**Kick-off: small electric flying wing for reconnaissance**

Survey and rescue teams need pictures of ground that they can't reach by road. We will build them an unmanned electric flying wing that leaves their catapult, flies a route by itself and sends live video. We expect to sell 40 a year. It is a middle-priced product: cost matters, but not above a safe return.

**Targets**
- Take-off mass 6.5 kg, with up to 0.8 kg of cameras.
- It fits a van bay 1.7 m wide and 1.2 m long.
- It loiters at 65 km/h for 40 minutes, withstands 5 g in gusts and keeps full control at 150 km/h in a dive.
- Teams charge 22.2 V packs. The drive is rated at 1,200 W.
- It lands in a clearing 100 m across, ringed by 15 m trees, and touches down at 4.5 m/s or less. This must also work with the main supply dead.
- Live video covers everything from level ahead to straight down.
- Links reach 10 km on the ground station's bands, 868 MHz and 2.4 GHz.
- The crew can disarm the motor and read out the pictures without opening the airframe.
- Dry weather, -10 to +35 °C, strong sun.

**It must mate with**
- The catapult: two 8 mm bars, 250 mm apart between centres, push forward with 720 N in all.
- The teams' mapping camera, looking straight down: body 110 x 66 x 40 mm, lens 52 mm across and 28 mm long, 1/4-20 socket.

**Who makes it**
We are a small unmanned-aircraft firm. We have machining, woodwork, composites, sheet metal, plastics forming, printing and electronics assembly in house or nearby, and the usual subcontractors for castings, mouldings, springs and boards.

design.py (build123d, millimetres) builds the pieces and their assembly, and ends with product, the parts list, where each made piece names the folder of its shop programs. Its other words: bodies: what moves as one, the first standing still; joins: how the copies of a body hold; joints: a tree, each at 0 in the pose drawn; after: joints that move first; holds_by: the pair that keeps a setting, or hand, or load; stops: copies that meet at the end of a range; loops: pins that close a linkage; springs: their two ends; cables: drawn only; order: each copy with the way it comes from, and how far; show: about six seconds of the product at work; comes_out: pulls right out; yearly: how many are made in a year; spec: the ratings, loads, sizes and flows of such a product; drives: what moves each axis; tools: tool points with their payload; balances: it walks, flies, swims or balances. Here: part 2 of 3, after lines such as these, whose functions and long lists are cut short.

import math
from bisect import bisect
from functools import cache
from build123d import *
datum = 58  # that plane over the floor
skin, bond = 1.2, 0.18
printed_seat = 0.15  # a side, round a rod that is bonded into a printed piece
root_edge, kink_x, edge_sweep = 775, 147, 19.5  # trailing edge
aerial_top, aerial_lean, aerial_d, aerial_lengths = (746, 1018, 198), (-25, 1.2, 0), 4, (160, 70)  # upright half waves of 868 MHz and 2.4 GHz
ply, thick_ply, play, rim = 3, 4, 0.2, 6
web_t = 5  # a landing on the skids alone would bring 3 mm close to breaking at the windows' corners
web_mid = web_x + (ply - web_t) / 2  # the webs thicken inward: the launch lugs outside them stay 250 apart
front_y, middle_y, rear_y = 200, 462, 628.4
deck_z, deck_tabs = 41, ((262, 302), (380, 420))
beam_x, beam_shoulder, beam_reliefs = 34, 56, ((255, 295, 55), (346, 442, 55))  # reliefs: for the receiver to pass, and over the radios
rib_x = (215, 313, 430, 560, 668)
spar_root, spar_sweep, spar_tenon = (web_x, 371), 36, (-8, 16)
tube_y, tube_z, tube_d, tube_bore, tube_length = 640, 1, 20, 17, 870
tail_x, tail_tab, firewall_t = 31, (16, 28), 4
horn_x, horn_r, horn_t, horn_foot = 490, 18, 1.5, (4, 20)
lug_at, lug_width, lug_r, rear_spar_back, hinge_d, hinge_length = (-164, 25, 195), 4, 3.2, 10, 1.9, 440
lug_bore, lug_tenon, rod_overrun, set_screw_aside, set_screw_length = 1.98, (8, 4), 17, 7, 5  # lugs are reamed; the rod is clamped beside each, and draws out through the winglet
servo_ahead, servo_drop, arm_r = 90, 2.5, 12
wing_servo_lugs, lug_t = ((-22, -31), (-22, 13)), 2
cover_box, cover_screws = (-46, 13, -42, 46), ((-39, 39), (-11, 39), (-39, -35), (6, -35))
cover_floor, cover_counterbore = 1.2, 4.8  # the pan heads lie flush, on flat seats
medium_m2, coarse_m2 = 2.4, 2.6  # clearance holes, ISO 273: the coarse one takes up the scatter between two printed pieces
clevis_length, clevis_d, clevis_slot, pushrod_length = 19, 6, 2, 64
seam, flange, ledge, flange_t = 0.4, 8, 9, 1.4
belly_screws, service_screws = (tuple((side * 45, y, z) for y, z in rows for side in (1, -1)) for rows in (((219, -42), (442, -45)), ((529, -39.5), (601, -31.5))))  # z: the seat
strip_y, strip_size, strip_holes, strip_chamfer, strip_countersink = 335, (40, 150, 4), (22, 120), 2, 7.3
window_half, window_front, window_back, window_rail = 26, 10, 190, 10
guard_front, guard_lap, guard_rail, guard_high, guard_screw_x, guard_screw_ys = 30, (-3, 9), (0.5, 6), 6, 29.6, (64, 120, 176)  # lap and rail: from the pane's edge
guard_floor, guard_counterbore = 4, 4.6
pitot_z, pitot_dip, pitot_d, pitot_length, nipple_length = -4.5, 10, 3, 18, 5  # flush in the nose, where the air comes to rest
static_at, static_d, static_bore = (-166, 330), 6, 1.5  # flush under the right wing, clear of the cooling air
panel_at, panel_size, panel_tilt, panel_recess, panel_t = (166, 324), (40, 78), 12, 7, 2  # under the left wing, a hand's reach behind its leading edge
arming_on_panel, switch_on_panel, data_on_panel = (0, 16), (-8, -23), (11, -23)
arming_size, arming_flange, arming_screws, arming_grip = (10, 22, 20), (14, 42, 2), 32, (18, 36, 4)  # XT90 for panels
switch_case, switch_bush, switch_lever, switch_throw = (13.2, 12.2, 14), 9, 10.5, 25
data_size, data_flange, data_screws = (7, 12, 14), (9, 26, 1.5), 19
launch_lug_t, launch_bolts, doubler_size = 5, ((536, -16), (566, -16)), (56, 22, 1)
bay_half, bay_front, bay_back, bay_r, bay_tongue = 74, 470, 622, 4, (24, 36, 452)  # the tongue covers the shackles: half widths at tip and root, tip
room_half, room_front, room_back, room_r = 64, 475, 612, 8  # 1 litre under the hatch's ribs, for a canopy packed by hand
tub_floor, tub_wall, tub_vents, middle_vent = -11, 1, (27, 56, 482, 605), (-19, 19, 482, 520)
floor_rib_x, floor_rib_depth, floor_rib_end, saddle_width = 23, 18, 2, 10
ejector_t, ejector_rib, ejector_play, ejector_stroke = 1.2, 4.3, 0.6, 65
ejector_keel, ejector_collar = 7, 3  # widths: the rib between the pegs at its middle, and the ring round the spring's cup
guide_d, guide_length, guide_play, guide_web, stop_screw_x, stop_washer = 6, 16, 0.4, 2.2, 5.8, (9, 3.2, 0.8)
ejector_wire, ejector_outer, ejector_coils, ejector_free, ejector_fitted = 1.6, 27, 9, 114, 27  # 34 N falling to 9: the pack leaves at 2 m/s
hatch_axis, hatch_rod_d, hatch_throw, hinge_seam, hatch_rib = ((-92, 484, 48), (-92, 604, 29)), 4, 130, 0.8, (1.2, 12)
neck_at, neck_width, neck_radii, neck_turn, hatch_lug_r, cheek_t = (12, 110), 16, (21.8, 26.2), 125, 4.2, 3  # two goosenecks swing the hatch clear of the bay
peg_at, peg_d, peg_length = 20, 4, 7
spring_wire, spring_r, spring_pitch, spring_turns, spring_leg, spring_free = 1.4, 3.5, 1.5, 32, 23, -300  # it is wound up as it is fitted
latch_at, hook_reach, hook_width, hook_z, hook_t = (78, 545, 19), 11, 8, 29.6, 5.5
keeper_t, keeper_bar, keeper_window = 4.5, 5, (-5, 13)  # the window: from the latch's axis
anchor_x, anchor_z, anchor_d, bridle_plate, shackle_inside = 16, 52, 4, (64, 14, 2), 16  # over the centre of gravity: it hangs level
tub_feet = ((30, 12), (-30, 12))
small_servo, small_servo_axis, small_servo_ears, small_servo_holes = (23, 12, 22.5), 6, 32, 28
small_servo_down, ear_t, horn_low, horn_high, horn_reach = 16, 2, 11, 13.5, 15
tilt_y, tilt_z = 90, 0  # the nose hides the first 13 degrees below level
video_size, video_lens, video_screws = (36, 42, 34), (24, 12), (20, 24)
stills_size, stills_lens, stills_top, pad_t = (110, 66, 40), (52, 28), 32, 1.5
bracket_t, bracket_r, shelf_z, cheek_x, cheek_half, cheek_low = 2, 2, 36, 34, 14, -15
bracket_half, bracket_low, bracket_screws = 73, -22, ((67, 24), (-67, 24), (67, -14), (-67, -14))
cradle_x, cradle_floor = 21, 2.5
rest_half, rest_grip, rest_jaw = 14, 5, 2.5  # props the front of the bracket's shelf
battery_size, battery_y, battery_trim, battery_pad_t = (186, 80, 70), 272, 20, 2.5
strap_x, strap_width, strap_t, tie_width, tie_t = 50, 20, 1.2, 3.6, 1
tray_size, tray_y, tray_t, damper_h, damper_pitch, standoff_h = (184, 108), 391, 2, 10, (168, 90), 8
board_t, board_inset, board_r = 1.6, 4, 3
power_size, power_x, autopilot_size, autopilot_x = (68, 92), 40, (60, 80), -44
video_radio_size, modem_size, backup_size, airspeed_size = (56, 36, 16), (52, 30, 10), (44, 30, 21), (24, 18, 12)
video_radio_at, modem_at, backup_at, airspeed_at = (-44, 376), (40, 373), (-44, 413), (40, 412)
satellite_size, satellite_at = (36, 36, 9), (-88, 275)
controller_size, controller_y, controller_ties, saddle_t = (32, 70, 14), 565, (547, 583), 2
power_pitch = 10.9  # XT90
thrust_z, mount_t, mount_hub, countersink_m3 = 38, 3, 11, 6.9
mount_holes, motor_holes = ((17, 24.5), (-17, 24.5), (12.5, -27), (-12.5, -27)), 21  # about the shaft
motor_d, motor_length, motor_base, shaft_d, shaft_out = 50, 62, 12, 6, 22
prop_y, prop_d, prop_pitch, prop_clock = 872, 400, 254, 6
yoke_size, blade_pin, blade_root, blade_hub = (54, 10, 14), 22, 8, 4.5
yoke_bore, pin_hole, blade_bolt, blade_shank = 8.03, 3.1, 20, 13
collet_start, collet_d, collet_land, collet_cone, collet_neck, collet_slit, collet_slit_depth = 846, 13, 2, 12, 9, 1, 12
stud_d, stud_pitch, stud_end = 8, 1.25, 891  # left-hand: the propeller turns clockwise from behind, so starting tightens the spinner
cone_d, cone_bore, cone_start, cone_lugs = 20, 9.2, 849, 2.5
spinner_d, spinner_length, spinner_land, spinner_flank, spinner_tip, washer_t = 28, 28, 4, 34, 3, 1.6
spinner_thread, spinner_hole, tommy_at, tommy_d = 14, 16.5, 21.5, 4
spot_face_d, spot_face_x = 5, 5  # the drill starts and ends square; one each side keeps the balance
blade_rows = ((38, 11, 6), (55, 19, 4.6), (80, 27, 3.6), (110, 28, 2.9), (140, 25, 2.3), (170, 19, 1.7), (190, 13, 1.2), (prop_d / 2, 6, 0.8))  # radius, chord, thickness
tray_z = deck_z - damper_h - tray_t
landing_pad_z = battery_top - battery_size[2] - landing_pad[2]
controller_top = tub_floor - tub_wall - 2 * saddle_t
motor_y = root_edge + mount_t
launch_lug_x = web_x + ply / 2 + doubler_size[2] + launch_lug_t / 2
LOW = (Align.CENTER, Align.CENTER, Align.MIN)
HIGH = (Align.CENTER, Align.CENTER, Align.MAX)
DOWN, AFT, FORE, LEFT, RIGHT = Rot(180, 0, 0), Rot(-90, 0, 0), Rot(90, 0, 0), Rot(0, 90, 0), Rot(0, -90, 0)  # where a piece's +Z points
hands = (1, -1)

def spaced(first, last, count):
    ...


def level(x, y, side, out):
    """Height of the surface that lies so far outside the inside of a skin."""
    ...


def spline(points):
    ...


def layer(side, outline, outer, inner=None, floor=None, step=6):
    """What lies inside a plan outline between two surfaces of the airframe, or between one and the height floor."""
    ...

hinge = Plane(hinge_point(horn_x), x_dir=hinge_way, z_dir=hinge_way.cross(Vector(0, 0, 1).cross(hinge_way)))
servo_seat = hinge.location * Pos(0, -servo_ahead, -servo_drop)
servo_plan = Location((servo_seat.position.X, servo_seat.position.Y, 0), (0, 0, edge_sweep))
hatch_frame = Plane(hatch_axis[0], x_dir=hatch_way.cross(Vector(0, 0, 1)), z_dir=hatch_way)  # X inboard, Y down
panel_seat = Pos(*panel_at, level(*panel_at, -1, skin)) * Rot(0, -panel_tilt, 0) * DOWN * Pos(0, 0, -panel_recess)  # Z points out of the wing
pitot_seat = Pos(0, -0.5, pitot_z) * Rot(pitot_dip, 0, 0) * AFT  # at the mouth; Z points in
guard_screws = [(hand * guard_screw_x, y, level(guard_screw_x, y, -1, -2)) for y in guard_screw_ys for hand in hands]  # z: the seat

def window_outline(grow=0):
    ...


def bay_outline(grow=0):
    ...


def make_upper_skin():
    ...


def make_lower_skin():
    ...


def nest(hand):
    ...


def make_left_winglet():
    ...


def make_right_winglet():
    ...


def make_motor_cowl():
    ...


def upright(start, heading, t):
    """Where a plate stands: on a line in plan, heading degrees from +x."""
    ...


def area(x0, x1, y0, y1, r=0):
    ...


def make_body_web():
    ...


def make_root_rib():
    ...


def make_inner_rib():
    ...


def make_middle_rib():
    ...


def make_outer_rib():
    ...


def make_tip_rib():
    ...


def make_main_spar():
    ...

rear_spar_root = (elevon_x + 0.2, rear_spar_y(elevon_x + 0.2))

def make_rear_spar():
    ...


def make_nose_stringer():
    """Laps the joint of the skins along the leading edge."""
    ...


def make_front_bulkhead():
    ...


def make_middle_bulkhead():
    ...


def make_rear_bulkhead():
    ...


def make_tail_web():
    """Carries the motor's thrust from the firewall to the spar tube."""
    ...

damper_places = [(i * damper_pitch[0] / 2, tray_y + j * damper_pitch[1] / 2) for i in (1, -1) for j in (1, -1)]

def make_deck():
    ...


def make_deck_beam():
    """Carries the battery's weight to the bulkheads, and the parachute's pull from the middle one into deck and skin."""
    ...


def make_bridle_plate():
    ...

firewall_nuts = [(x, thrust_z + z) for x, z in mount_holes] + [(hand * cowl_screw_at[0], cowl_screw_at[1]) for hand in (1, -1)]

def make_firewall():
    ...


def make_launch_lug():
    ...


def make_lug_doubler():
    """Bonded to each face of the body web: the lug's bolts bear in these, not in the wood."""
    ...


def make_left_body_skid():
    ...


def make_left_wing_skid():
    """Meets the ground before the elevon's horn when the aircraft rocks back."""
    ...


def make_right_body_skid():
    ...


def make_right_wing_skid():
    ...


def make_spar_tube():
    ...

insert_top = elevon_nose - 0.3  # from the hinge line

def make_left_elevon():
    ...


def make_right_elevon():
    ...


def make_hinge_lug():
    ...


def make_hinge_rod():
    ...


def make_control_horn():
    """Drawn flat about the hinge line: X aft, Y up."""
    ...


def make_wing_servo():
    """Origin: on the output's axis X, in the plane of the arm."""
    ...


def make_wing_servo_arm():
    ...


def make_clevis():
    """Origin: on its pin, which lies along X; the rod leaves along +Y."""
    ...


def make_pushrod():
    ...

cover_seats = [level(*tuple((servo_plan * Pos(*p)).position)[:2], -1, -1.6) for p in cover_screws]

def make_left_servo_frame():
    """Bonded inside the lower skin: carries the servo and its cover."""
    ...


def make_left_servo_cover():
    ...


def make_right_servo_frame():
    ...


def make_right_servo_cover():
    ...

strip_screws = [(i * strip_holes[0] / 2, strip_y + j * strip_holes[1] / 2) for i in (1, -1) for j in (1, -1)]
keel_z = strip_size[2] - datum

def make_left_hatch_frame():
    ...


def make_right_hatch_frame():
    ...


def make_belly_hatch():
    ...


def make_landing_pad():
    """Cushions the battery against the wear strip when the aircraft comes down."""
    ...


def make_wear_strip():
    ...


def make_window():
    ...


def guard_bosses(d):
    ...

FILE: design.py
def make_window_frame():
    with BuildSketch() as ring:
        add([window_outline(5), guard_bosses(14)])
        add(window_outline(-4), mode=Mode.SUBTRACT)
    with BuildSketch() as sides:  # over the guard's rails
        add([area(hand * (window_half + 1), hand * (window_half + 4), window_front + window_half + 4, window_back) for hand in hands])
    lap, rails = layer(-1, ring.sketch, -bond, -bond - 2, step=5), layer(-1, sides.sketch, -bond - 0.8, -window_rail, step=5)
    bosses = layer(-1, guard_bosses(10), -bond - 1.2, -7, step=5)
    holder = layer(-1, area(-pitot_d / 2 - 2, pitot_d / 2 + 2, window_front - 3, window_front + 3.5, 1), -bond - 1, floor=pitot_z + 6.5, step=3)  # for the pitot tube
    with BuildPart() as frame:
        add([lap, rails, bosses, holder])
        with Locations(*guard_screws):
            Cylinder(3.5, 8, align=HIGH, mode=Mode.SUBTRACT)
            Cylinder(1.5, window_rail, align=LOW, mode=Mode.SUBTRACT)
        with Locations(pitot_seat):
            Cylinder(pitot_d / 2 + printed_seat, pitot_length, align=LOW, mode=Mode.SUBTRACT)
    return frame.part


def make_chin_guard():
    """Two rails that keep the pane off the ground. It carries the pane, and comes off with it for the lenses."""
    with BuildSketch() as band:
        add(area(-window_half - guard_lap[1], window_half + guard_lap[1], guard_front, window_back + guard_lap[1] - 2, 5))
        add(window_outline(guard_lap[0]), mode=Mode.SUBTRACT)
        add(area(-window_half - guard_lap[0], window_half + guard_lap[0], 0, window_back / 2), mode=Mode.SUBTRACT)
    with BuildSketch() as runners:
        add([area(hand * (window_half + guard_rail[0]), hand * (window_half + guard_rail[1]), guard_front + 6, window_back, 2.5) for hand in hands])
        add(guard_bosses(8))
    lap = layer(-1, band.sketch, skin, skin + flange_t, step=5)
    rails, pads = layer(-1, runners.sketch, skin + 0.6, skin + guard_high, step=5), layer(-1, guard_bosses(6), skin + 0.9, floor=0, step=5)
    with BuildPart() as guard:
        add([lap, rails, pads])
        with Locations(*guard_screws):
            Cylinder(4, datum, align=LOW, mode=Mode.SUBTRACT)
        with Locations(*[Pos(x, y, z - guard_floor) * DOWN for x, y, z in guard_screws]):
            Hole(coarse_m2 / 2)
            Cylinder(guard_counterbore / 2, 12, align=LOW, mode=Mode.SUBTRACT)
    return guard.part


# Parachute bay

room_y = (room_front + room_back) / 2
ejector_z = tub_floor + ejector_rib + ejector_t
hat_z, guide_top = tub_floor + ejector_fitted, tub_floor + guide_length + ejector_stroke
guide_r = guide_d / 2 + guide_play
guide_ys = (room_front - guide_r - 0.8, room_back + guide_r + 0.8)
stop_screws = [(stop_screw_x, y + out * 0.4, guide_top) for y, out in zip(guide_ys, (-1, 1))]
rod_start = neck_at[0] - neck_width / 2 - seam - cheek_t
hatch_rod_length = round(neck_at[1] + neck_width / 2 + seam + cheek_t - rod_start) + 4
spring_offset = spring_r + spring_wire / 2  # from the axis to the outside of a leg
spring_turn = neck_turn + math.degrees(math.asin((spring_offset + peg_d / 2) / peg_at))  # the leg that lies on the peg
spring_sweep = 360 * spring_turns + spring_turn + 180
spring_length = spring_pitch * spring_sweep / 360
spring_at = neck_at[1] - neck_width / 2 - 2.5 - spring_length
keeper_x = latch_at[0] - hook_reach - 0.5
keeper_front, keeper_back, keeper_low = latch_at[1] + keeper_window[0] - 4, latch_at[1] + keeper_window[1] + 4, hook_z - 0.3 - keeper_bar
latch_seat = Pos(*latch_at) * Rot(0, 0, -90)
ear_places = [(small_servo_axis - small_servo[0] / 2 + k * small_servo_holes / 2, 0) for k in (1, -1)]


def room_outline(grow=0):
    return area(-room_half - grow, room_half + grow, room_front - grow, room_back + grow, room_r + grow)


def make_parachute_tub():
    """A smooth box for the pack; hinge, spring, latch and the ejector's guides all lie outside its wall."""
    rim_plan = area(-bay_half - flange, bay_half + flange, middle_y + thick_ply / 2 + 0.3, rear_y - ply / 2 - 0.3, 6)
    lap, under = layer(1, rim_plan, -bond, -bond - flange_t, step=4), layer(1, area(-104, 104, middle_y, rear_y), -bond - 0.6, floor=tub_floor - 20, step=4)
    x, y, z = latch_at
    case_front, case_back = y - small_servo_axis - 0.25, y - small_servo_axis + small_servo[0] + 0.25
    bottom, wall_x = tub_floor - tub_wall, -hatch_axis[0][0] - room_half  # wall_x: from the hatch's axis
    peg_stop = peg_at * math.sin(math.radians(neck_turn - hatch_throw)) - peg_d / 2
    rib_front, rib_back, saddle_cheek = room_front - tub_wall, room_back + tub_wall, (saddle_width - tie_width - 1) / 2
    with BuildPart() as tub:
        with BuildSketch(Plane.XY.offset(bottom)):
            add(room_outline(tub_wall))
        extrude(amount=100)
        with Locations(*[(0, at, bottom) for at in guide_ys]):
            Cylinder(guide_r + 1.2, guide_top - bottom, align=LOW)
        with Locations(*stop_screws):
            Cylinder(3.4, 10, align=HIGH)
        for along in (rod_start, spring_at - spring_wire - cheek_t, neck_at[1] + neck_width / 2 + seam):  # cheeks for the rod
            with BuildSketch(hatch_frame.offset(along)):
                Circle(hatch_lug_r)
                Polygon((0, -20), (wall_x, -20), (wall_x, 14), (0, hatch_lug_r), align=None)
            extrude(amount=cheek_t)
        for along, out in zip(neck_at, (-1, 1)):
            with BuildSketch(hatch_frame.offset(along - out * (neck_width / 2 + seam))):  # stops the open hatch
                add(area(peg_at - 4, wall_x, -20, peg_stop))
            extrude(amount=-out * peg_length)
        with BuildSketch(hatch_frame.offset(spring_at)):  # seat of the spring's leg
            Polygon((spring_leg - 7, spring_offset), (wall_x, spring_offset), (wall_x, spring_offset + 10), (spring_leg - 7, spring_offset + 2), align=None)
        extrude(amount=4, both=True)
        with BuildSketch(Plane.XY.offset(hook_z + hook_t + 0.2)):  # a loaded hook bears on this pad, not on the servo
            add(area(keeper_x + keeper_t + 1, x - 3, keeper_front, keeper_back))
        extrude(amount=20)
        add(under, mode=Mode.INTERSECT)
        add(lap)
        with BuildSketch(Plane.XZ.offset(-middle_y - thick_ply / 2)):
            with Locations(*tub_feet):
                Circle(4)
        extrude(amount=middle_y - room_front)
        for front in (case_front - 8, case_back):  # the servo is screwed up against two arms
            with BuildSketch(Plane.XZ.offset(-front)):
                Polygon((room_half, z - 10), (x - 7, z + ear_t), (x + 5, z + ear_t), (x + 5, z + ear_t + 7), (room_half, z + ear_t + 7), align=None)
            extrude(amount=-8)
        with Locations(*[(0, at, controller_top) for at in controller_ties]):  # saddles for the speed controller
            Box(controller_size[0], saddle_width, 2 * saddle_t, align=LOW)
            with Locations((0, 0, saddle_t)):
                Box(controller_size[0], tie_width + 1, saddle_t, align=LOW, mode=Mode.SUBTRACT)
        for hand in hands:  # ribs under the ejector's spring
            with BuildSketch(Plane.YZ.offset(hand * floor_rib_x)):
                Polygon((rib_front, bottom), (rib_front, bottom - floor_rib_end), (room_y, bottom - floor_rib_depth), (rib_back, bottom - floor_rib_end), (rib_back, bottom), align=None)
            extrude(amount=0.8, both=True)
        with Locations((0, controller_ties[0], controller_top)):  # the front saddle's cheeks carry the spring's seat out to the ribs
            with GridLocations(0, saddle_width - saddle_cheek, 1, 2):
                Box(2 * floor_rib_x, saddle_cheek, 2 * saddle_t, align=LOW)
        with BuildSketch(Plane.XY.offset(tub_floor)):
            add(room_outline())
        extrude(amount=110, mode=Mode.SUBTRACT)
        with BuildSketch(Plane.XY.offset(bottom)):  # air follows the ejector through these
            add([area(hand * tub_vents[0], hand * tub_vents[1], *tub_vents[2:], 8) for hand in hands])
            add(area(*middle_vent, 8))
        extrude(amount=tub_wall, mode=Mode.SUBTRACT)
        with Locations((0, room_y, tub_floor)):  # spigot for the spring
            Cylinder(ejector_outer / 2 - ejector_wire - 0.5, 4, align=LOW)
            Cylinder(ejector_outer / 2 - ejector_wire - 1.7, 4, align=LOW, mode=Mode.SUBTRACT)
        with BuildSketch(Plane.XY.offset(tub_floor)):
            add(area(-guide_web / 2 - guide_play, guide_web / 2 + guide_play, guide_ys[0], room_front + 1))
            add(area(-guide_web / 2 - guide_play, guide_web / 2 + guide_play, room_back - 1, guide_ys[1]))
            with Locations(*[(0, at) for at in guide_ys]):
                Circle(guide_r)
        extrude(amount=110, mode=Mode.SUBTRACT)
        with BuildSketch(Plane.XY.offset(guide_top)):  # room for the stop screws, and for the shackles under the tongue
            add([area(-bay_tongue[0], bay_tongue[0], middle_y, room_front + 1), area(-5, stop_screw_x + 5, room_back - 1, bay_back - 0.4)])
        extrude(amount=20, mode=Mode.SUBTRACT)
        with Locations(*[(hand * anchor_x, room_front, guide_top) for hand in hands]):  # for the bridle
            Box(10, 4, 18, mode=Mode.SUBTRACT)
        with Locations(*stop_screws):
            Hole(0.8, 8)
        for along in neck_at:
            with BuildSketch(hatch_frame.offset(along)):
                add(area(0, wall_x + 2, -30, -2))
            extrude(amount=neck_width / 2 + seam, both=True, mode=Mode.SUBTRACT)
        with BuildSketch(hatch_frame.offset(rod_start - 1)):
            Circle(hatch_rod_d / 2 + printed_seat)
        extrude(amount=hatch_rod_length, mode=Mode.SUBTRACT)
        with BuildSketch(Plane.XY.offset(keeper_low - 0.7)):  # the keeper leaves a little aft of straight up
            add(area(room_half + tub_wall, keeper_x + keeper_t + 1, keeper_front - 1, keeper_back + 5))
        extrude(amount=40, mode=Mode.SUBTRACT)
        with Locations((room_half, y, level(room_half, y, 1, -hatch_rib[1] - 2))):  # for the keeper's rib
            Box(6, 9, 20, align=LOW, mode=Mode.SUBTRACT)
        with Locations(*[latch_seat * Pos(*p, ear_t + 7) for p in ear_places]):
            Hole(0.8, 7)
    return tub.part


def make_parachute_hatch():
    """Its ribs hold the pack down on the ejector's spring."""
    with BuildSketch() as plan:
        add(bay_outline())
        add(area(-100, hinge_seam - bay_half, bay_front - 1, bay_back + 1), mode=Mode.SUBTRACT)
    necks = [hatch_frame.from_local_coords((0, -8, along)).Y for along in neck_at]
    with BuildSketch() as grid:
        add(room_outline(-4))
        add(room_outline(-4 - hatch_rib[0]), mode=Mode.SUBTRACT)
        for y in necks:
            SlotCenterPoint((0, (y + latch_at[1]) / 2), (room_half - 6, latch_at[1]), hatch_rib[0])
        add(area(room_half - 8, keeper_x + 1, latch_at[1] - 2, latch_at[1] + 2))
    lid, ribs = layer(1, plan.sketch, skin, 0, step=4), layer(1, grid.sketch, skin / 2, -hatch_rib[1], step=4)
    under = layer(1, area(-120, bay_half - 1, bay_front, bay_back), skin / 3, floor=-10, step=4)
    elbow = Vector(sum(neck_radii) / 2, 0).rotate(Axis.Z, neck_turn)
    with BuildPart() as hatch:
        for along, inward in zip(neck_at, (1, -1)):
            with BuildSketch(hatch_frame.offset(along)):
                Circle(neck_radii[1])
                Circle(neck_radii[0], mode=Mode.SUBTRACT)
                Polygon((0, 0), (30, -60), (60, 0), (0, 60), 3 * elbow, align=None, mode=Mode.INTERSECT)
                SlotCenterPoint(elbow / 2, elbow, neck_radii[1] - neck_radii[0])
                add(area(neck_radii[0], -hatch_axis[0][0] - room_half + 6, -30, -5))
                Circle(hatch_lug_r)
                Circle(hatch_rod_d / 2 + printed_seat, mode=Mode.SUBTRACT)
            extrude(amount=neck_width / 2, both=True)
            with BuildSketch(hatch_frame.offset(along)):  # a peg for the stop and the spring
                with PolarLocations(peg_at, 1, neck_turn):
                    Circle(peg_d / 2)
            extrude(amount=inward * (neck_width / 2 + peg_length))
        with BuildSketch(Plane.YZ.offset(keeper_x)):  # the keeper: a smooth tab with a window
            add(area(keeper_front, keeper_back, keeper_low, 70, 4))
            add(area(*(latch_at[1] + k for k in keeper_window), hook_z - 0.3, hook_z + hook_t + 1.5, 1), mode=Mode.SUBTRACT)
        extrude(amount=keeper_t)
        add(under, mode=Mode.INTERSECT)
        add([lid, ribs])
    return hatch.part


def make_hatch_rod():
    with BuildPart() as rod:
        Cylinder(hatch_rod_d / 2, hatch_rod_length, align=LOW)
        chamfer(rod.edges().filter_by(GeomType.CIRCLE), 0.3)
    return rod.part


def make_hatch_spring():
    """The first leg points along +Y from the coil, which winds along +Z."""
    coil = Edge.make_helix(spring_pitch, spring_length, spring_r).rotate(Axis.Z, 180)
    with BuildPart() as spring:
        with BuildSketch(Plane(coil @ 0, z_dir=coil % 0)):
            Circle(spring_wire / 2)
        sweep(path=coil, is_frenet=True)
        for end, way, turn in zip(spring.faces().filter_by(GeomType.PLANE).sort_by(Axis.Z), (1, -1), (0, spring_sweep)):
            extrude(end, amount=spring_leg, dir=Vector(0, way).rotate(Axis.Z, turn))
    return spring.part

def make_ejector_plate():
    """The sprung floor that throws the pack out; its two pegs run in the tub's guides."""
    hat_r = ejector_outer / 2 + 0.8
    keel = [(guide_web / 2, guide_ys[0]), (guide_web / 2, room_front), (ejector_keel / 2, room_y), (guide_web / 2, room_back), (guide_web / 2, guide_ys[1])]
    with BuildPart() as plate:
        with BuildSketch(Plane.XY.offset(tub_floor)):
            with Locations((0, room_y)):
                with PolarLocations(0, 3, angular_range=135, start_angle=-45):
                    Rectangle(4 * room_half, guide_web)
            add(room_outline(-ejector_play), mode=Mode.INTERSECT)
            Polygon(*keel, *((-x, y) for x, y in keel[::-1]), align=None)  # takes the blow when the pegs meet their stops
            with Locations((0, room_y)):  # the ribs end on a collar, not on the cup's thin wall
                Circle(hat_r + ejector_t + ejector_collar)
        extrude(amount=ejector_rib)
        with BuildSketch(Plane.XY.offset(ejector_z)):
            add(room_outline(-ejector_play))
        extrude(amount=-ejector_t)
        with BuildSketch(Plane.XY.offset(tub_floor)):
            add([area(-guide_web / 2, guide_web / 2, guide_ys[0], room_front + 1.8), area(-guide_web / 2, guide_web / 2, room_back - 1.8, guide_ys[1])])
            with Locations(*[(0, y) for y in guide_ys]):
                Circle(guide_d / 2)
        extrude(amount=guide_length)
        with Locations((0, room_y, tub_floor)):
            Cylinder(hat_r + ejector_t, ejector_fitted + ejector_t, align=LOW)
            Cylinder(hat_r, ejector_fitted, align=LOW, mode=Mode.SUBTRACT)
    return plate.part


def make_ejector_spring():
    return ring(ejector_outer, ejector_outer - 2 * ejector_wire, ejector_fitted)


def horn_outline(grow=0):
    with BuildSketch() as outline:
        Circle(3.6 + grow)
        with Locations((-horn_reach / 2 + 1, 0)):
            SlotCenterToCenter(horn_reach - 2, 4 + 2 * grow)
    return outline.sketch


def make_small_servo():
    """Origin: on the output's axis, at the underside of the ears."""
    long, wide, high = small_servo
    middle = small_servo_axis - long / 2
    with BuildPart() as case:
        with Locations((middle, 0, -small_servo_down)):
            Box(long, wide, high, align=LOW)
        fillet(case.edges().filter_by(Axis.Z), 0.8)
        with BuildSketch():
            with Locations((middle, 0)):
                RectangleRounded(small_servo_ears, wide, 1.5)
            with Locations(*ear_places):
                Circle(1.1, mode=Mode.SUBTRACT)
        extrude(amount=ear_t)
        Cylinder(5.7, horn_low - 1, align=LOW)
        with Locations((0, 0, horn_low - 1)):
            Hole(2.42, 5)
    return case.part


def make_small_servo_horn():
    with BuildPart() as horn:
        with Locations((0, 0, horn_low - 5.95)):
            Cylinder(2.4, 6, align=LOW)
        with BuildSketch(Plane.XY.offset(horn_low)):
            add(horn_outline())
        extrude(amount=horn_high - horn_low)
        with Locations((0, 0, horn_high)):
            Hole(1, 6)
    return horn.part


def make_latch_hook():
    """Its tail is keyed on the servo's horn; its short tip is chamfered to ride in over the keeper's bar."""
    pocket, tail = latch_at[2] + horn_high - hook_z, horn_reach + 2
    with BuildPart() as hook:
        with BuildSketch():
            with Locations(((tail - hook_reach) / 2, 0)):
                SlotOverall(tail + hook_reach, hook_width)
            Circle(5.5)
        extrude(amount=hook_t)
        chamfer(hook.edges().group_by(Axis.Z)[0].sort_by(Axis.X)[0], 0.6)
        extrude(horn_outline(0.1).rotate(Axis.Z, 180), amount=pocket, mode=Mode.SUBTRACT)
        Hole(1.1)
    return hook.part


def make_parachute():
    """Canopy, lines and pilot chute in their bag."""
    bag = layer(1, room_outline(-ejector_play), -hatch_rib[1] - 0.05, floor=ejector_z, step=4)
    with BuildPart() as pack:
        add(bag)
        with Locations((0, room_y, ejector_z)):
            Cylinder(ejector_outer / 2 + 3, hat_z + ejector_t + 0.2 - ejector_z, align=LOW, mode=Mode.SUBTRACT)
        with Locations(*[(0, y, ejector_z) for y in (room_front, room_back)]):
            Box(guide_web + 2, 5, guide_length - 4, align=LOW, mode=Mode.SUBTRACT)
    return pack.part


shackle_leg = thick_ply / 2 + bridle_plate[2] + play + anchor_d / 2  # from its middle


def make_shackle():
    """Origin: the middle of its pin, which lies along Y."""
    shoulder = shackle_inside + anchor_d / 2 - shackle_leg
    with BuildPart() as shackle:
        with BuildLine(Plane.YZ):
            Line((shackle_leg, 0), (shackle_leg, shoulder))
            ThreePointArc((shackle_leg, shoulder), (0, shoulder + shackle_leg), (-shackle_leg, shoulder))
            Line((-shackle_leg, shoulder), (-shackle_leg, 0))
        with BuildSketch():
            with Locations((0, shackle_leg)):
                Circle(anchor_d / 2 - 0.1)
        sweep()
        with Locations(*[Pos(0, k * shackle_leg, 0) * AFT for k in hands]):
            Cylinder(anchor_d + 0.2, anchor_d)
            Cylinder(anchor_d / 2, anchor_d, mode=Mode.SUBTRACT)
    return shackle.part


def make_shackle_pin():
    return screw(anchor_d, 2 * shackle_leg + anchor_d, 6, 2, 2.5)


# Cameras

bracket_y = front_y + ply / 2
stills_back = bracket_y - pad_t
stills_y, stills_z = stills_back - stills_size[1] / 2, stills_top - stills_size[2] / 2
tilt_seat = Plane((cheek_x + bracket_t + ear_t, tilt_y, tilt_z), x_dir=(0, 0, -1), z_dir=(-1, 0, 0)).location
shelf_half = cheek_x - bracket_r - 2
bush_d, pivot_d, pivot_shoulder = 5.5, 4, 5
pivot_x = 1.4 - cheek_x  # the shoulder floats 0.6 each way in the bush: the servo locates the cradle


def make_camera_bracket():
    top, outer = shelf_z + bracket_t, bracket_r + bracket_t
    with BuildPart() as bracket:
        with BuildSketch(Plane.XZ.offset(-tilt_y)) as cheeks:
            add(area(-cheek_x - bracket_t, cheek_x + bracket_t, cheek_low - 10, top, outer))
            add([area(-cheek_x, cheek_x, cheek_low - 20, shelf_z, bracket_r), area(-50, 50, cheek_low - 20, cheek_low)], mode=Mode.SUBTRACT)
        extrude(amount=cheek_half, both=True)
        with BuildSketch(Plane.YZ):
            add(area(tilt_y - 20, bracket_y + bracket_t, bracket_low - 10, top, outer))
            add([area(0, bracket_y, bracket_low - 20, shelf_z, bracket_r), area(0, tilt_y, -50, 50), area(0, 300, -50, bracket_low)], mode=Mode.SUBTRACT)
        extrude(amount=shelf_half, both=True)
        with BuildSketch(Plane.XZ.offset(-bracket_y)):
            add(area(-bracket_half, bracket_half, bracket_low, shelf_z - bracket_r - 2, 4))
        extrude(amount=-bracket_t)
        with BuildSketch(Plane.XZ.offset(-bracket_y)):
            with Locations(*bracket_screws):
                Circle(3.4 / 2)
            with Locations((0, stills_z)):
                Circle(6.6 / 2)
        extrude(amount=-bracket_t, mode=Mode.SUBTRACT)
        with BuildSketch(Plane(tilt_seat)):
            with Locations((small_servo_axis - small_servo[0] / 2, 0)):
                Rectangle(small_servo[0] + 0.4, small_servo[1] + 0.4)
            with Locations(*ear_places):
                Circle(1)
        extrude(amount=ear_t + bracket_t + 1, mode=Mode.SUBTRACT)
        with Locations(Plane.YZ.offset(-cheek_x) * Pos(tilt_y, tilt_z)):
            Hole(bush_d / 2, 3)
    return bracket.part


cradle_side = cheek_x + bracket_t + ear_t - horn_high  # where the horn bears


def make_camera_cradle():
    """Origin: the middle of the tilt axis."""
    floor = -video_size[2] / 2
    with BuildPart() as cradle:
        with BuildSketch(Plane.YZ):
            add(area(-9, 9, floor - cradle_floor, horn_reach + 3, 4))
            Polygon((-16, floor - cradle_floor), (20, floor - cradle_floor), (20, floor), (9, 0), (-9, 0), (-16, floor), align=None)
        extrude(amount=cradle_side + 1.5, both=True)
        with Locations((0, 0, floor)):
            Box(2 * cradle_x, 60, 60, align=LOW, mode=Mode.SUBTRACT)
        with BuildSketch(Plane.YZ.offset(-cradle_x)):
            Circle(5)
        extrude(amount=cradle_x + pivot_x)
        with BuildSketch(Plane((cradle_side, 0, 0), x_dir=(0, 0, -1), z_dir=(1, 0, 0))):
            add(horn_outline(0.1))
        extrude(amount=2, mode=Mode.SUBTRACT)
        with Locations(Plane.YZ.offset(cradle_side)):
            Hole(1.1, 5)
        with Locations(Plane.YZ.offset(-cradle_x)):
            Hole(2, cheek_x - cradle_x)
        with Locations((0, 2, floor)):
            with GridLocations(*video_screws, 2, 2):
                Hole(medium_m2 / 2, cradle_floor)
    return cradle.part


def make_video_camera():
    with BuildPart() as camera:
        with Locations((0, 2, 0)):
            Box(*video_size)
        fillet(camera.edges().filter_by(Axis.Y), 3)
        with BuildSketch(Plane.XZ.offset(video_size[1] / 2 - 2)):
            Circle(video_lens[0] / 2)
        extrude(amount=video_lens[1])
        with Locations(Plane.XZ.offset(video_size[1] / 2 - 2 + video_lens[1])):
            Hole(video_lens[0] / 2 - 2, 1.5)
        with Locations(Pos(0, 2, -video_size[2] / 2) * Rot(180, 0, 0)):
            with GridLocations(*video_screws, 2, 2):
                Hole(1, 5)
    return camera.part


def make_stills_camera():
    with BuildPart() as camera:
        Box(*stills_size)
        fillet(camera.edges().filter_by(Axis.Y), 6)
        with Locations((0, 0, -stills_size[2] / 2)):
            Cylinder(stills_lens[0] / 2, stills_lens[1], align=HIGH)
        chamfer(camera.edges().group_by(Axis.Z)[0], 2)
        with Locations(Pos(0, 0, -stills_size[2] / 2 - stills_lens[1]) * Rot(180, 0, 0)):
            Hole(16, 2)
        with Locations(Plane.ZX.offset(stills_size[1] / 2)):
            Hole(6.35 / 2, 8)  # 1/4-20 UNC tripod socket, ISO 1222
    return camera.part


def make_camera_pad():
    with BuildPart() as pad:
        with BuildSketch():
            RectangleRounded(40, 30, 4)
            Circle(7 / 2, mode=Mode.SUBTRACT)
        extrude(amount=pad_t)
    return pad.part


def make_tripod_screw():
    with BuildPart() as screw:
        Cylinder(6.35 / 2, 8.5, align=HIGH)
        Cylinder(6, 3, align=LOW)
        with BuildSketch(Plane.XY.offset(3)):
            RegularPolygon(2, 6, major_radius=False)
        extrude(amount=-2.4, mode=Mode.SUBTRACT)
    return screw.part


def make_pivot_bush():
    with BuildPart() as bush:
        Cylinder(9.5 / 2, 0.75, align=HIGH)
        Cylinder(bush_d / 2 + 0.01, 3, align=LOW)
        Hole(pivot_d / 2 + 0.02)
    return bush.part


def make_pivot_screw():
    with BuildPart() as screw:
        Cylinder(3.5, 3, align=LOW)
        Cylinder(pivot_d / 2, pivot_shoulder, align=HIGH)
        Cylinder(1.5, pivot_shoulder + 5, align=HIGH)
        with BuildSketch(Plane.XY.offset(3)):
            RegularPolygon(1, 6, major_radius=False)
        extrude(amount=-2, mode=Mode.SUBTRACT)
    return screw.part


def make_camera_rest():
    """Bonded under the upper skin: the front edge of the bracket's shelf slides into its slot."""
    edge, low, high = tilt_y - cheek_half, shelf_z - 0.1, shelf_z + bracket_t + 0.1
    foot = layer(1, area(-rest_half - 10, rest_half + 10, edge - 16, edge + 14, 8), -bond, -bond - flange_t)
    post = layer(1, area(-rest_half, rest_half, edge - 5, edge + rest_grip, 2), -bond - 0.6, floor=low - rest_jaw)
    with BuildPart() as rest:
        add([foot, post])
        with BuildSketch(Plane.YZ):
            mouth = edge + rest_grip
            Polygon((edge - 1, low), (mouth - 1.5, low), (mouth + 0.5, low - 1.4), (mouth + 0.5, high + 1.4), (mouth - 1.5, high), (edge - 1, high), align=None)
        extrude(amount=rest_half + 1, both=True, mode=Mode.SUBTRACT)
    return rest.part


# Supply and avionics

def board_holes(size):
    return [(i * (size[0] / 2 - board_inset), j * (size[1] / 2 - board_inset)) for i in (1, -1) for j in (1, -1)]


standoff_places = [(x + dx, tray_y + dy) for x, size in ((power_x, power_size), (autopilot_x, autopilot_size)) for dx, dy in board_holes(size)]


def board(size):
    with BuildPart() as bare:
        with BuildSketch():
            RectangleRounded(*size, board_r)
            with Locations(*board_holes(size)):
                Circle(3.2 / 2, mode=Mode.SUBTRACT)
        extrude(amount=board_t)
    return bare.part


def make_power_board():
    return board(power_size)


def make_autopilot_board():
    return board(autopilot_size)


def make_avionics_tray():
    with BuildPart() as tray:
        with BuildSketch():
            RectangleRounded(*tray_size, 6)
            add([area(-12, 6, -33, 33, 5)] + [area(hand * 76, hand * 86, -34, 34, 4) for hand in (1, -1)], mode=Mode.SUBTRACT)
            with Locations(*[(x, y - tray_y) for x, y in damper_places + standoff_places]):
                Circle(3.4 / 2, mode=Mode.SUBTRACT)
            with Locations((backup_at[0], backup_at[1] - tray_y)):
                with GridLocations(0, backup_size[1] + 3.4, 1, 2):
                    SlotOverall(10, 3.6, mode=Mode.SUBTRACT)
        extrude(amount=tray_t)
    return tray.part


def make_damper():
    with BuildPart() as damper:
        Cylinder(4, damper_h)
        Cylinder(1.5, damper_h + 16)
    return damper.part


def make_standoff():
    with BuildPart() as standoff:
        with BuildSketch():
            RegularPolygon(5.5 / 2, 6, major_radius=False)
            Circle(1.5, mode=Mode.SUBTRACT)
        extrude(amount=standoff_h)
    return standoff.part


def module(size, r=2, fins=0):
    """A cased unit that stands on z = 0."""
    with BuildPart() as case:
        Box(*size, align=LOW)
        fillet(case.edges().filter_by(Axis.Z), r)
        if fins:
            with Locations((0, 0, size[2])):
                with GridLocations(size[0] / (fins + 1), 0, fins, 1):
                    Box(size[0] / (fins + 1) / 2, size[1], 4, align=HIGH, mode=Mode.SUBTRACT)
    return case.part


def make_battery():
    return module(battery_size, 5)


def make_video_radio():
    return module(video_radio_size, fins=9)


def make_modem():
    return module(modem_size)


def make_backup_battery():
    return module(backup_size, 3)


def make_airspeed_sensor():
    return module(airspeed_size)


def make_satellite_receiver():
    return module(satellite_size, 5)


def aerial(length):
    with BuildPart() as dipole:
        Cylinder(aerial_d / 2, length, align=HIGH)
        chamfer(dipole.edges().filter_by(GeomType.CIRCLE), 0.5)
    return dipole.part


def make_modem_aerial():
    return aerial(aerial_lengths[0])


def make_video_aerial():
    return aerial(aerial_lengths[1])


def make_speed_controller():
    return module(controller_size)


def make_battery_pad():
    with BuildPart() as pad:
        with BuildSketch():
            RectangleRounded(strap_width + 10, battery_size[1] - 2 * battery_trim - 6, 3)
        extrude(amount=battery_pad_t)
    return pad.part


def band(width, height, t, across):
    with BuildPart() as loop:
        with BuildSketch():
            RectangleRounded(width + 2 * t, height + 2 * t, t)
            Rectangle(width, height, mode=Mode.SUBTRACT)
        extrude(amount=across / 2, both=True)
    return loop.part


def make_battery_strap():
    return band(battery_size[1], battery_size[2] + battery_pad_t + ply, strap_t, strap_width)


def make_cable_tie():
    return band(controller_size[0], controller_size[2] + saddle_t, tie_t, tie_width)


def make_backup_tie():
    return band(backup_size[1], backup_size[2] + tray_t, tie_t, tie_width)


def make_receiver_tie():
    return band(satellite_size[1], satellite_size[2] + ply, tie_t, tie_width)


arming_seat, switch_seat, data_seat = (panel_seat * Pos(*p) for p in (arming_on_panel, switch_on_panel, data_on_panel))
arming_screw_seats, data_screw_seats = ([seat * Pos(0, k * pitch / 2) for k in hands] for seat, pitch in ((arming_seat, arming_screws), (data_seat, data_screws)))
switch_pivot = switch_bush - panel_t - 2


def make_service_panel():
    """A well bonded into the lower skin, for the arming plug, the master switch and the stills camera's data socket."""
    with BuildSketch() as reach:
        with Locations(panel_at):
            RectangleRounded(panel_size[0] + 12, panel_size[1] + 12, 12)
    lap, inside = layer(-1, reach.sketch, -bond, -bond - flange_t), layer(-1, reach.sketch, -bond - 0.6, floor=20)
    with BuildPart() as panel:
        with BuildSketch(Plane(panel_seat).offset(-panel_t)):
            RectangleRounded(panel_size[0] + 3, panel_size[1] + 3, 7.5)
        extrude(amount=panel_recess + 10)
        add(inside, mode=Mode.INTERSECT)
        add(lap)
        with BuildSketch(Plane(panel_seat)):
            RectangleRounded(*panel_size, 6)
        extrude(amount=panel_recess + 10, mode=Mode.SUBTRACT)
        for seats, d, pilot, depth in ((arming_screw_seats, 7, 2.2, 8), (data_screw_seats, 5.5, 1.6, 6)):
            with Locations(*seats):
                Cylinder(d / 2, depth, align=HIGH)
                Hole(pilot / 2, depth)
        for seat, size in ((arming_seat, arming_size), (data_seat, data_size)):
            with Locations(seat):
                Box(size[0] + 0.6, size[1] + 0.6, 20, mode=Mode.SUBTRACT)
        with Locations(switch_seat):
            Hole(6.2 / 2, panel_t)
    return panel.part


def flanged(size, flange_size, pitch, hole):
    """A socket whose flange lies on z = 0."""
    with BuildPart() as socket:
        Box(*size, align=HIGH)
        with BuildSketch():
            RectangleRounded(*flange_size[:2], 4)
            with GridLocations(0, pitch, 1, 2):
                Circle(hole / 2, mode=Mode.SUBTRACT)
        extrude(amount=flange_size[2])
    return socket.part


def make_arming_socket():
    with BuildPart() as socket:
        add(flanged(arming_size, arming_flange, arming_screws, 3.2))
        with Locations((0, 0, arming_flange[2])):
            with GridLocations(0, power_pitch, 1, 2):
                Hole(2.25, 12)  # XT90 contacts, 4.5 mm
    return socket.part


def make_arming_plug():
    """Two fingers hook behind its head, or one through the loop in it."""
    with BuildPart() as plug:
        Box(*arming_size[:2], 14, align=LOW)
        with BuildSketch(Plane.XY.offset(14)):
            RectangleRounded(*arming_grip[:2], 6)
            with Locations((0, arming_grip[1] / 2 - 3.5)):
                with GridLocations(6, 0, 2, 1):
                    Circle(1.25, mode=Mode.SUBTRACT)
        extrude(amount=arming_grip[2])
        with GridLocations(0, power_pitch, 1, 2):
            Cylinder(2.26, 10, align=HIGH)
    return plug.part


def make_data_socket():
    with BuildPart() as socket:
        add(flanged(data_size, data_flange, data_screws, 2.4))
        with BuildSketch(Plane.XY.offset(data_flange[2])):
            SlotOverall(8.4, 2.6, rotation=90)  # USB-C
        extrude(amount=-6.2, mode=Mode.SUBTRACT)
    return socket.part


def make_master_switch():
    """Origin: where its case seats behind the panel."""
    with BuildPart() as switch:
        Box(*switch_case, align=HIGH)
        Cylinder(3, switch_bush, align=LOW)
        with Locations((0, 0, switch_bush)):
            Hole(2.2, 4.2)
    return switch.part


def make_master_switch_lever():
    with BuildPart() as lever:
        Sphere(2.15)
        Cone(1, 1.5, switch_lever + 2, align=LOW)
    return lever.part


def make_pitot_tube():
    with BuildPart() as pitot:
        Cylinder(pitot_d / 2, pitot_length, align=LOW)
        Cylinder(1.1, pitot_length + nipple_length, align=LOW)  # for the hose
        Hole(0.8)
    return pitot.part


static_top = level(*static_at, -1, -6)


def make_static_port():
    with BuildSketch() as plan:
        with Locations(static_at):
            Circle(10)
    with BuildSketch() as stem:
        with Locations(static_at):
            Circle(static_d / 2)
    foot, plug = layer(-1, plan.sketch, -bond, -bond - flange_t), layer(-1, stem.sketch, skin, floor=static_top, step=3)
    with BuildPart() as port:
        add([foot, plug])
        with Locations((*static_at, static_top)):
            Cylinder(1.6, nipple_length, align=LOW)  # for the hose
            Hole(static_bore / 2)
    return port.part


# Propeller drive: each piece but the blade has its axis along Z, which points aft (forward for the motor mount)

def make_motor_mount():
    """An open cross: the cooling air passes between its arms."""
    with BuildPart() as mount:
        with BuildSketch():
            Circle(mount_hub)
            for x, z in mount_holes:
                elbow = (math.copysign(motor_holes / 2, x), math.copysign(motor_holes / 2, z))
                SlotCenterPoint((elbow[0] / 2, elbow[1] / 2), elbow, 11)
                SlotCenterPoint(((elbow[0] + x) / 2, (elbow[1] + z) / 2), (x, z), 8)
            Circle(6, mode=Mode.SUBTRACT)
            with Locations(*mount_holes):
                Circle(3.4 / 2, mode=Mode.SUBTRACT)
        extrude(amount=mount_t)
        with Locations((0, 0, mount_t)):
            with GridLocations(motor_holes, motor_holes, 2, 2):
                CounterSinkHole(1.7, countersink_m3 / 2, counter_sink_angle=90)
    return mount.part


def make_motor_stator():
    with BuildPart() as stator:
        Cylinder(motor_d / 2 - 2, motor_base, align=LOW)
        chamfer(stator.edges().group_by(Axis.Z)[0], 2)
        Cylinder(11, motor_length - 10, align=LOW)
        with BuildSketch(Plane.XY.offset(motor_base + 4)):
            with PolarLocations(15, 12):
                Rectangle(10, 4.5)
        extrude(amount=32)
        Hole(4.5)
        with PolarLocations(16, 4):  # vents in its base
            Cylinder(4.5, motor_base, align=LOW, mode=Mode.SUBTRACT)
        for z, way in ((0, 180), (motor_length - 10, 0)):
            with Locations(Pos(0, 0, z) * Rot(way, 0, 0)):
                Hole((17 if way else 13) / 2, 6 if way else 5)
        with Locations(Rot(180, 0, 0)):
            with GridLocations(motor_holes, motor_holes, 2, 2):
                Hole(1.5, 8)
    return stator.part


def make_motor_rotor():
    with BuildPart() as rotor:
        with BuildSketch(Plane.XZ):
            Polygon((0, -2.6), (5, -2.6), (5, -0.1), (shaft_d / 2, -0.1), (shaft_d / 2, motor_length - 9.9), (4, motor_length - 9.9), (4, motor_length - 5), (21, motor_length - 5),
                    (21, motor_base + 1), (motor_d / 2, motor_base + 1), (motor_d / 2, motor_length - 3), (motor_d / 2 - 3, motor_length), (shaft_d / 2, motor_length),
                    (shaft_d / 2, motor_length + shaft_out - 0.5), (shaft_d / 2 - 0.5, motor_length + shaft_out), (0, motor_length + shaft_out), align=None)
        revolve(axis=Axis.Z)
        with Locations((0, 0, motor_length)):
            with PolarLocations(14, 6):
                Hole(4.5, 6)
    return rotor.part


def bearing(outer, width):
    with BuildPart() as race:
        Cylinder(outer / 2, width, align=LOW)
        Hole(shaft_d / 2 + 0.01)
    return race.part


def make_front_bearing():
    return bearing(17, 6)


def make_rear_bearing():
    return bearing(13, 5)


yoke_front = prop_y - yoke_size[1] / 2
collet_bore = motor_y + motor_length + shaft_out + 1 - collet_start
collet_length, collet_thread = stud_end - collet_start, stud_end - yoke_front - yoke_size[1] + 2
collet_profile = ((collet_d / 2, 0), (collet_d / 2, collet_land), (collet_neck / 2, collet_land + collet_cone), (collet_neck / 2, collet_bore + 1), (stud_d / 2, collet_bore + 1.5),
                  (stud_d / 2, collet_length - 0.9), (stud_d / 2 - 0.9, collet_length))
collet_taper = (collet_d - collet_neck) / collet_cone
cone_length, cone_slot = yoke_front - cone_start, yoke_size[2] + 0.1
cone_mouth = collet_d - (cone_start - collet_start - collet_land) * collet_taper
cone_taper = (cone_mouth - cone_bore) / collet_taper


def make_collet():
    with BuildPart() as collet:
        with BuildSketch(Plane.XZ):
            Polygon((0, 0), *collet_profile, (0, collet_length), align=None)
        revolve(axis=Axis.Z)
        Cylinder(shaft_d / 2, collet_bore, align=LOW, mode=Mode.SUBTRACT)
        with PolarLocations(0, 2, angular_range=180):
            Box(20, collet_slit, collet_slit_depth, align=LOW, mode=Mode.SUBTRACT)
    return collet.part


def make_drive_cone():
    """Squeezes the collet on the shaft; its two lugs key the yoke."""
    top = cone_length + cone_lugs
    with BuildPart() as cone:
        with BuildSketch(Plane.XZ):
            Polygon((cone_mouth / 2, 0), (cone_d / 2 - 1, 0), (cone_d / 2, 1), (cone_d / 2, top), (cone_bore / 2, top), (cone_bore / 2, cone_taper), align=None)
        revolve(axis=Axis.Z)
        with Locations((0, 0, cone_length)):
            Box(30, cone_slot, 10, align=LOW, mode=Mode.SUBTRACT)
    return cone.part


def fork_outline(hand):
    return area(hand * (blade_pin - blade_hub - 0.1), hand * (yoke_size[0] / 2 + 4), -blade_root / 2 - 0.1, blade_root / 2 + 0.1, 1.5)


def make_yoke():
    long, deep, wide = yoke_size
    forks = [fork_outline(hand) for hand in (1, -1)]
    with BuildPart() as yoke:
        with BuildSketch(Plane.XZ):
            SlotOverall(long, deep)
            with GridLocations(2 * blade_pin, 0, 2, 1):
                Circle(pin_hole / 2, mode=Mode.SUBTRACT)
        extrude(amount=wide / 2, both=True)
        with BuildSketch():
            Circle(yoke_bore / 2)
            add(forks)
        extrude(amount=deep, both=True, mode=Mode.SUBTRACT)
    return yoke.part


def make_spinner():
    """The propeller's nut; it is tightened by a pin through the cross hole."""
    with BuildPart() as spinner:
        with BuildSketch(Plane.XZ):
            with BuildLine():
                Polyline((spinner_tip / 2, spinner_length), (0, spinner_length), (0, 0), (spinner_d / 2, 0), (spinner_d / 2, spinner_land))
                RadiusArc((spinner_d / 2, spinner_land), (spinner_tip / 2, spinner_length), -spinner_flank)
            make_face()
        revolve(axis=Axis.Z)
        Cylinder(stud_d / 2, spinner_thread, align=LOW, mode=Mode.SUBTRACT)
        Cylinder(6.8 / 2, spinner_hole, align=LOW, mode=Mode.SUBTRACT)
        with Locations(Plane.YZ * Pos(0, tommy_at)):
            Hole(tommy_d / 2)
        with Locations(*[Pos(hand * spot_face_x, 0, tommy_at) * way for hand, way in zip(hands, (LEFT, RIGHT))]):
            Cylinder(spot_face_d / 2, spinner_d / 2, align=LOW, mode=Mode.SUBTRACT)
    return spinner.part


def blade_section(radius, chord, thick):
    pitch = min(math.atan2(prop_pitch, 2 * math.pi * radius), math.radians(38))
    plane = Plane((radius - blade_pin, 0, 0), x_dir=(0, math.sin(pitch), -math.cos(pitch)), z_dir=(1, 0, 0))
    points = [plane.from_local_coords(((u * u - 0.42) * chord, thick * (0.8 * u * u * (u * u - 1) + 1.3 * u * (1 - u * u) + 0.06 * u))) for u in spaced(-1, 1, 14)]
    return Face(Wire([spline(points), Edge.make_line(points[-1], points[0])]))


def make_blade():
    """Origin: on its pin, which lies along Z; it reaches along +X and folds toward +Y."""
    sections = [blade_section(*row) for row in blade_rows]
    with BuildPart() as blade:
        with BuildSketch():
            Circle(blade_hub)
            Polygon((-blade_hub, -blade_hub), (6, -blade_hub), (21, -2.5), (21, 2.5), (6, blade_hub), (0, blade_hub), (-blade_hub, 0), align=None)
        extrude(amount=blade_root / 2, both=True)
        chamfer(blade.edges().filter_by(Plane.XY), 1)
        loft(sections)
        Hole(1.55)
    return blade.part


# Standard fasteners

def screw(d, length, head_d, head_h, key, sunk=False):
    with BuildPart() as part:
        Cylinder(d / 2, length, align=HIGH)
        if sunk:
            Cone(d / 2, head_d / 2, head_h, align=HIGH)
        else:
            Cylinder(head_d / 2, head_h, align=LOW)
        with BuildSketch(Plane.XY.offset(0 if sunk else head_h)):
            RegularPolygon(key / 2, 6, major_radius=False)
        extrude(amount=-head_h * 0.6, mode=Mode.SUBTRACT)
    return part.part


def cap_screw(d, length):
    return screw(d, length, {2: 3.8, 3: 5.5, 4: 7}[d], d, {2: 1.5, 3: 2.5, 4: 3}[d])


def sunk_screw(d, length, head_d, key):
    return screw(d, length, head_d, (head_d - d) / 2, key, sunk=True)


def pan_screw(d, length, head_d, head_h):
    with BuildPart() as part:
        Cylinder(head_d / 2, head_h, align=LOW)
        fillet(part.edges().group_by(Axis.Z)[-1], head_h / 2)
        Cylinder(d / 2, length, align=HIGH)
        with BuildSketch(Plane.XY.offset(head_h)):
            with PolarLocations(0, 2, angular_range=180):
                Rectangle(d, d / 4)
        extrude(amount=-head_h * 0.6, mode=Mode.SUBTRACT)
    return part.part


def nut(d, flats, height):
    with BuildPart() as part:
        with BuildSketch():
            RegularPolygon(flats / 2, 6, major_radius=False)
            Circle(d / 2, mode=Mode.SUBTRACT)
        extrude(amount=height)
    return part.part


def ring(outer, bore, height, align=LOW):
    with BuildPart() as part:
        Cylinder(outer / 2, height, align=align)
        Hole(bore / 2)
    return part.part


def make_blade_bolt():
    """The blade turns on its plain shank."""
    return cap_screw(3, blade_bolt)


def make_hinge_screw():
    with BuildPart() as part:
        Cylinder(1, set_screw_length, align=HIGH)
        with BuildSketch():
            RegularPolygon(0.45, 6, major_radius=False)
        extrude(amount=-1.5, mode=Mode.SUBTRACT)
    return part.part


blind_nut_d = 4.2


def make_blind_nut():
    with BuildPart() as part:
        Cylinder(3.5, 1, align=LOW)
        Cylinder(blind_nut_d / 2 + 0.02, 2.8, align=HIGH)
        Hole(1.5)
    return part.part


# Places

lift = Pos(0, 0, datum)


def both(place, even="X"):
    """A place in the left wing, and its mirror image for a piece that is symmetric along that axis of its own."""
    plane, flip = Plane(place), lambda v: Vector(-v.X, v.Y, v.Z)
    return [place, Plane(flip(plane.origin), x_dir=flip(plane.x_dir) * (-1 if even == "X" else 1), z_dir=flip(plane.z_dir) * (-1 if even == "Z" else 1)).location]


def pairs(places):
    return [both(p)[k] for k in (0, 1) for p in places]


rod_span = math.hypot(servo_ahead, horn_r - arm_r - servo_drop)
rod_seat = servo_seat * Pos(0, 0, -arm_r) * Rot(-math.degrees(math.atan2(horn_r - arm_r - servo_drop, servo_ahead)), 0, 0)
rod_ends = [rod_seat, rod_seat * Pos(0, rod_span, 0) * DOWN]
horn_seat = Plane(hinge.origin, x_dir=hinge.y_dir, z_dir=hinge.x_dir).location
spring_seat = hatch_frame.location * Pos(0, 0, spring_at) * Rot(0, 0, -90)
hub = Pos(0, 0, thrust_z) * Rot(0, prop_clock, 0)
blade_seats = [hub * Rot(0, turn, 0) * Pos(blade_pin, prop_y, 0) for turn in (0, 180)]
on_shaft = lambda y: hub * Pos(0, y, 0) * AFT
motor_screws = [(i * motor_holes / 2, thrust_z + j * motor_holes / 2) for i in hands for j in hands]
launch_seats = [Pos(web_mid - web_t / 2 - doubler_size[2], y, z) * RIGHT for y, z in launch_bolts]
set_screw_seats = [hinge.location * Pos(a - set_screw_aside, 0, 0) * DOWN for a in lug_at]
tilt = Pos(0, tilt_y, tilt_z)
tray_top, board_z = tray_z + tray_t, tray_z - standoff_h
switch_back, plug_seat = switch_seat * Pos(0, 0, -panel_t), arming_seat * Pos(0, 0, arming_flange[2])
controller_z = controller_top - controller_size[2] / 2
controller_front, controller_back = controller_y - controller_size[1] / 2, controller_y + controller_size[1] / 2
lever_seat = switch_seat * Pos(0, 0, switch_pivot) * Rot(0, -switch_throw / 2, 0)  # on
shackle_seats = [Pos(hand * anchor_x, middle_y, anchor_z) for hand in hands]

if __name__ == "__main__":
    web, spar, rear_spar, stringer, tail_web, launch_lug = make_body_web(), make_main_spar(), make_rear_spar(), make_nose_stringer(), make_tail_web(), make_launch_lug()
    ribs = [make_root_rib(), make_inner_rib(), make_middle_rib(), make_outer_rib(), make_tip_rib()]

    lug, hinge_rod, horn, servo, arm, clevis, pushrod = make_hinge_lug(), make_hinge_rod(), make_control_horn(), make_wing_servo(), make_wing_servo_arm(), make_clevis(), make_pushrod()
    blade, blade_pivot, damper, standoff, blind_nut = make_blade(), make_blade_bolt(), make_damper(), make_standoff(), make_blind_nut()
    strap, battery_pad, tie, small_case, small_horn = make_battery_strap(), make_battery_pad(), make_cable_tie(), make_small_servo(), make_small_servo_horn()
    m2x5, m2x6, m2x8, m3x5, m3x6, m3x8, m3x10, m4x12 = (cap_screw(*size) for size in ((2, 5), (2, 6), (2, 8), (3, 5), (3, 6), (3, 8), (3, 10), (4, 12)))
    pan_m2x5, sunk_m3x8, set_screw = pan_screw(2, 5, 4, 1.6), sunk_screw(3, 8, 6.7, 2), make_hinge_screw()
    tapping, long_tapping = screw(2.2, 6.5, 4.2, 1.8, 1.5), screw(2.9, 9.5, 5.5, 2.4, 2)
    rod_nut, lock_m3, wide_washer = nut(2.5, 5, 2), nut(3, 5.5, 4), ring(*stop_washer)
    insert_m2, insert_m3 = ring(3, 2, 4, HIGH), ring(4, 3, 4, HIGH)
    deck_beam, doubler, plate, shackle, shackle_pin = make_deck_beam(), make_lug_doubler(), make_bridle_plate(), make_shackle(), make_shackle_pin()
    flat = lambda place, t: [p * Pos(0, 0, -t / 2) for p in both(place * Pos(0, 0, t / 2), "Z")]
    assembly = Compound(children=[
        lift * make_lower_skin(),  # Lower skin-1
        lift * make_upper_skin(),  # Upper skin-1
        lift * nest(1).inverse() * make_left_winglet(),  # Left winglet-1
        lift * nest(-1).inverse() * make_right_winglet(),  # Right winglet-1
        lift * make_motor_cowl(),  # Motor cowl-1
        *[lift * p * web for p in flat(upright((web_mid, 0), 90, web_t), web_t)],  # Body web
        *[lift * p * ribs[0] for p in flat(upright((rib_x[0], 0), 90, ply), ply)],  # Root rib
        *[lift * p * ribs[1] for p in flat(upright((rib_x[1], 0), 90, ply), ply)],  # Inner rib
        *[lift * p * ribs[2] for p in flat(upright((rib_x[2], 0), 90, ply), ply)],  # Middle rib
        *[lift * p * ribs[3] for p in flat(upright((rib_x[3], 0), 90, ply), ply)],  # Outer rib
        *[lift * p * ribs[4] for p in flat(upright((rib_x[4], 0), 90, ply), ply)],  # Tip rib
        *[lift * p * spar for p in flat(upright(spar_root, spar_sweep, thick_ply), thick_ply)],  # Main spar
        *[lift * p * rear_spar for p in flat(upright(rear_spar_root, edge_sweep, ply), ply)],  # Rear spar
        *[lift * p * stringer for p in flat(Pos(0, 0, -thick_ply / 2), thick_ply)],  # Nose stringer
        *[lift * p * tail_web for p in flat(upright((tail_x, 0), 90, ply), ply)],  # Tail web
        lift * upright((0, front_y), 0, ply) * make_front_bulkhead(),  # Front bulkhead-1
        lift * upright((0, middle_y), 0, thick_ply) * make_middle_bulkhead(),  # Middle bulkhead-1
        lift * upright((0, rear_y), 0, ply) * make_rear_bulkhead(),  # Rear bulkhead-1
        lift * Pos(0, 0, deck_z) * make_deck(),  # Deck-1
        *[lift * p * deck_beam for p in flat(upright((beam_x, 0), 90, ply), ply)],  # Deck beam
        lift * Pos(0, root_edge, 0) * FORE * make_firewall(),  # Firewall-1
        lift * Pos(0, tube_y, tube_z) * LEFT * make_spar_tube(),  # Spar tube-1
        *[lift * Pos(x, root_edge - firewall_t, z) * FORE * blind_nut for x, z in firewall_nuts],  # Blind nut
        *[lift * Pos(x, front_y - ply / 2, z) * FORE * blind_nut for x, z in bracket_screws],  # Blind nut
        *[lift * both(Pos(web_mid + k * (web_t + doubler_size[2]) / 2, 0, 0) * Plane.YZ.location, "Z")[n] * Pos(0, 0, -doubler_size[2] / 2) * doubler for n in (0, 1) for k in hands],  # Lug doubler
        *[lift * p * launch_lug for p in flat(upright((launch_lug_x, 0), 90, launch_lug_t), launch_lug_t)],  # Launch lug
        *[lift * p * m4x12 for p in pairs(launch_seats)],  # Lug bolt
        lift * make_left_body_skid(),  # Left body skid-1
        lift * make_right_body_skid(),  # Right body skid-1
        lift * make_left_wing_skid(),  # Left wing skid-1
        lift * make_right_wing_skid(),  # Right wing skid-1

        lift * make_left_elevon(),  # Left elevon-1
        lift * make_right_elevon(),  # Right elevon-1
        *[lift * p * lug for p in pairs([hinge.location * Pos(a, 0, 0) for a in lug_at])],  # Hinge lug
        *[lift * p * hinge_rod for p in both(hinge.location * Pos(lug_at[0] - rod_overrun + 0.1, 0, 0) * LEFT)],  # Hinge rod
        *[lift * p * Pos(0, 0, -horn_t / 2) * horn for p in both(horn_seat, "Z")],  # Control horn
        lift * make_left_servo_frame(),  # Left servo frame-1
        lift * make_right_servo_frame(),  # Right servo frame-1
        lift * make_left_servo_cover(),  # Left servo cover-1
        lift * make_right_servo_cover(),  # Right servo cover-1
        *[lift * p * servo for p in both(servo_seat, "Z")],  # Wing servo
        *[lift * p * arm for p in both(servo_seat, "Y")],  # Wing servo arm
        *[lift * p * insert_m2 for p in pairs([servo_seat * Pos(*h, lug_t / 2) * DOWN for h in wing_servo_lugs])],  # Insert M2
        *[lift * p * m2x6 for p in pairs([servo_seat * Pos(*h, -lug_t / 2) * DOWN for h in wing_servo_lugs])],  # Servo screw
        *[lift * p * insert_m2 for p in pairs([servo_plan * Pos(*h, z) * DOWN for h, z in zip(cover_screws, cover_seats)])],  # Insert M2
        *[lift * p * pan_m2x5 for p in pairs([servo_plan * Pos(*h, z - cover_floor) * DOWN for h, z in zip(cover_screws, cover_seats)])],  # Cover screw
        *[lift * both(p, "Z")[k] * clevis for k in (0, 1) for p in rod_ends],  # Clevis
        *[lift * p * m2x6 for p in pairs([end * Pos(clevis_d / 2, 0, 0) * LEFT for end in rod_ends])],  # Clevis pin
        *[lift * p * rod_nut for p in pairs([end * Pos(0, clevis_length, 0) * AFT for end in rod_ends])],  # Rod nut
        *[lift * p * pushrod for p in both(rod_seat * Pos(0, (rod_span - pushrod_length) / 2, 0) * FORE)],  # Pushrod
        *[lift * p * Pos(0, 0, insert_top) * insert_m2 for p in pairs(set_screw_seats)],  # Insert M2
        *[lift * p * Pos(0, 0, hinge_d / 2 + set_screw_length) * set_screw for p in pairs(set_screw_seats)],  # Hinge screw

        lift * make_left_hatch_frame(),  # Left hatch frame-1
        lift * make_right_hatch_frame(),  # Right hatch frame-1
        lift * make_belly_hatch(),  # Belly hatch-1
        lift * Pos(0, strip_y, keel_z) * DOWN * make_wear_strip(),  # Wear strip-1
        *[lift * Pos(*p) * DOWN * insert_m3 for p in belly_screws],  # Insert M3
        *[lift * Pos(x, y, z - 3.2) * DOWN * sunk_m3x8 for x, y, z in belly_screws],  # Hatch screw
        *[lift * Pos(*p, keel_z) * DOWN * insert_m3 for p in strip_screws],  # Insert M3
        *[lift * Pos(*p, 0.3 - datum) * DOWN * sunk_m3x8 for p in strip_screws],  # Strip screw
        lift * Pos(0, battery_y, landing_pad_z) * make_landing_pad(),  # Landing pad-1
        lift * make_window_frame(),  # Window frame-1
        lift * make_window(),  # Window-1
        lift * make_chin_guard(),  # Chin guard-1
        *[lift * Pos(*p) * DOWN * insert_m2 for p in guard_screws],  # Insert M2
        *[lift * Pos(x, y, z - guard_floor) * DOWN * m2x8 for x, y, z in guard_screws],  # Guard screw
        lift * pitot_seat * make_pitot_tube(),  # Pitot tube-1
        lift * make_static_port(),  # Static port-1

        lift * make_parachute_tub(),  # Parachute tub-1
        lift * make_parachute_hatch(),  # Parachute hatch-1
        lift * hatch_frame.location * Pos(0, 0, rod_start - 2) * make_hatch_rod(),  # Hatch rod-1
        lift * spring_seat * make_hatch_spring(),  # Hatch spring-1
        lift * Pos(0, room_y, tub_floor) * make_ejector_spring(),  # Ejector spring-1
        lift * make_ejector_plate(),  # Ejector plate-1
        *[lift * Pos(*p) * wide_washer for p in stop_screws],  # Stop washer
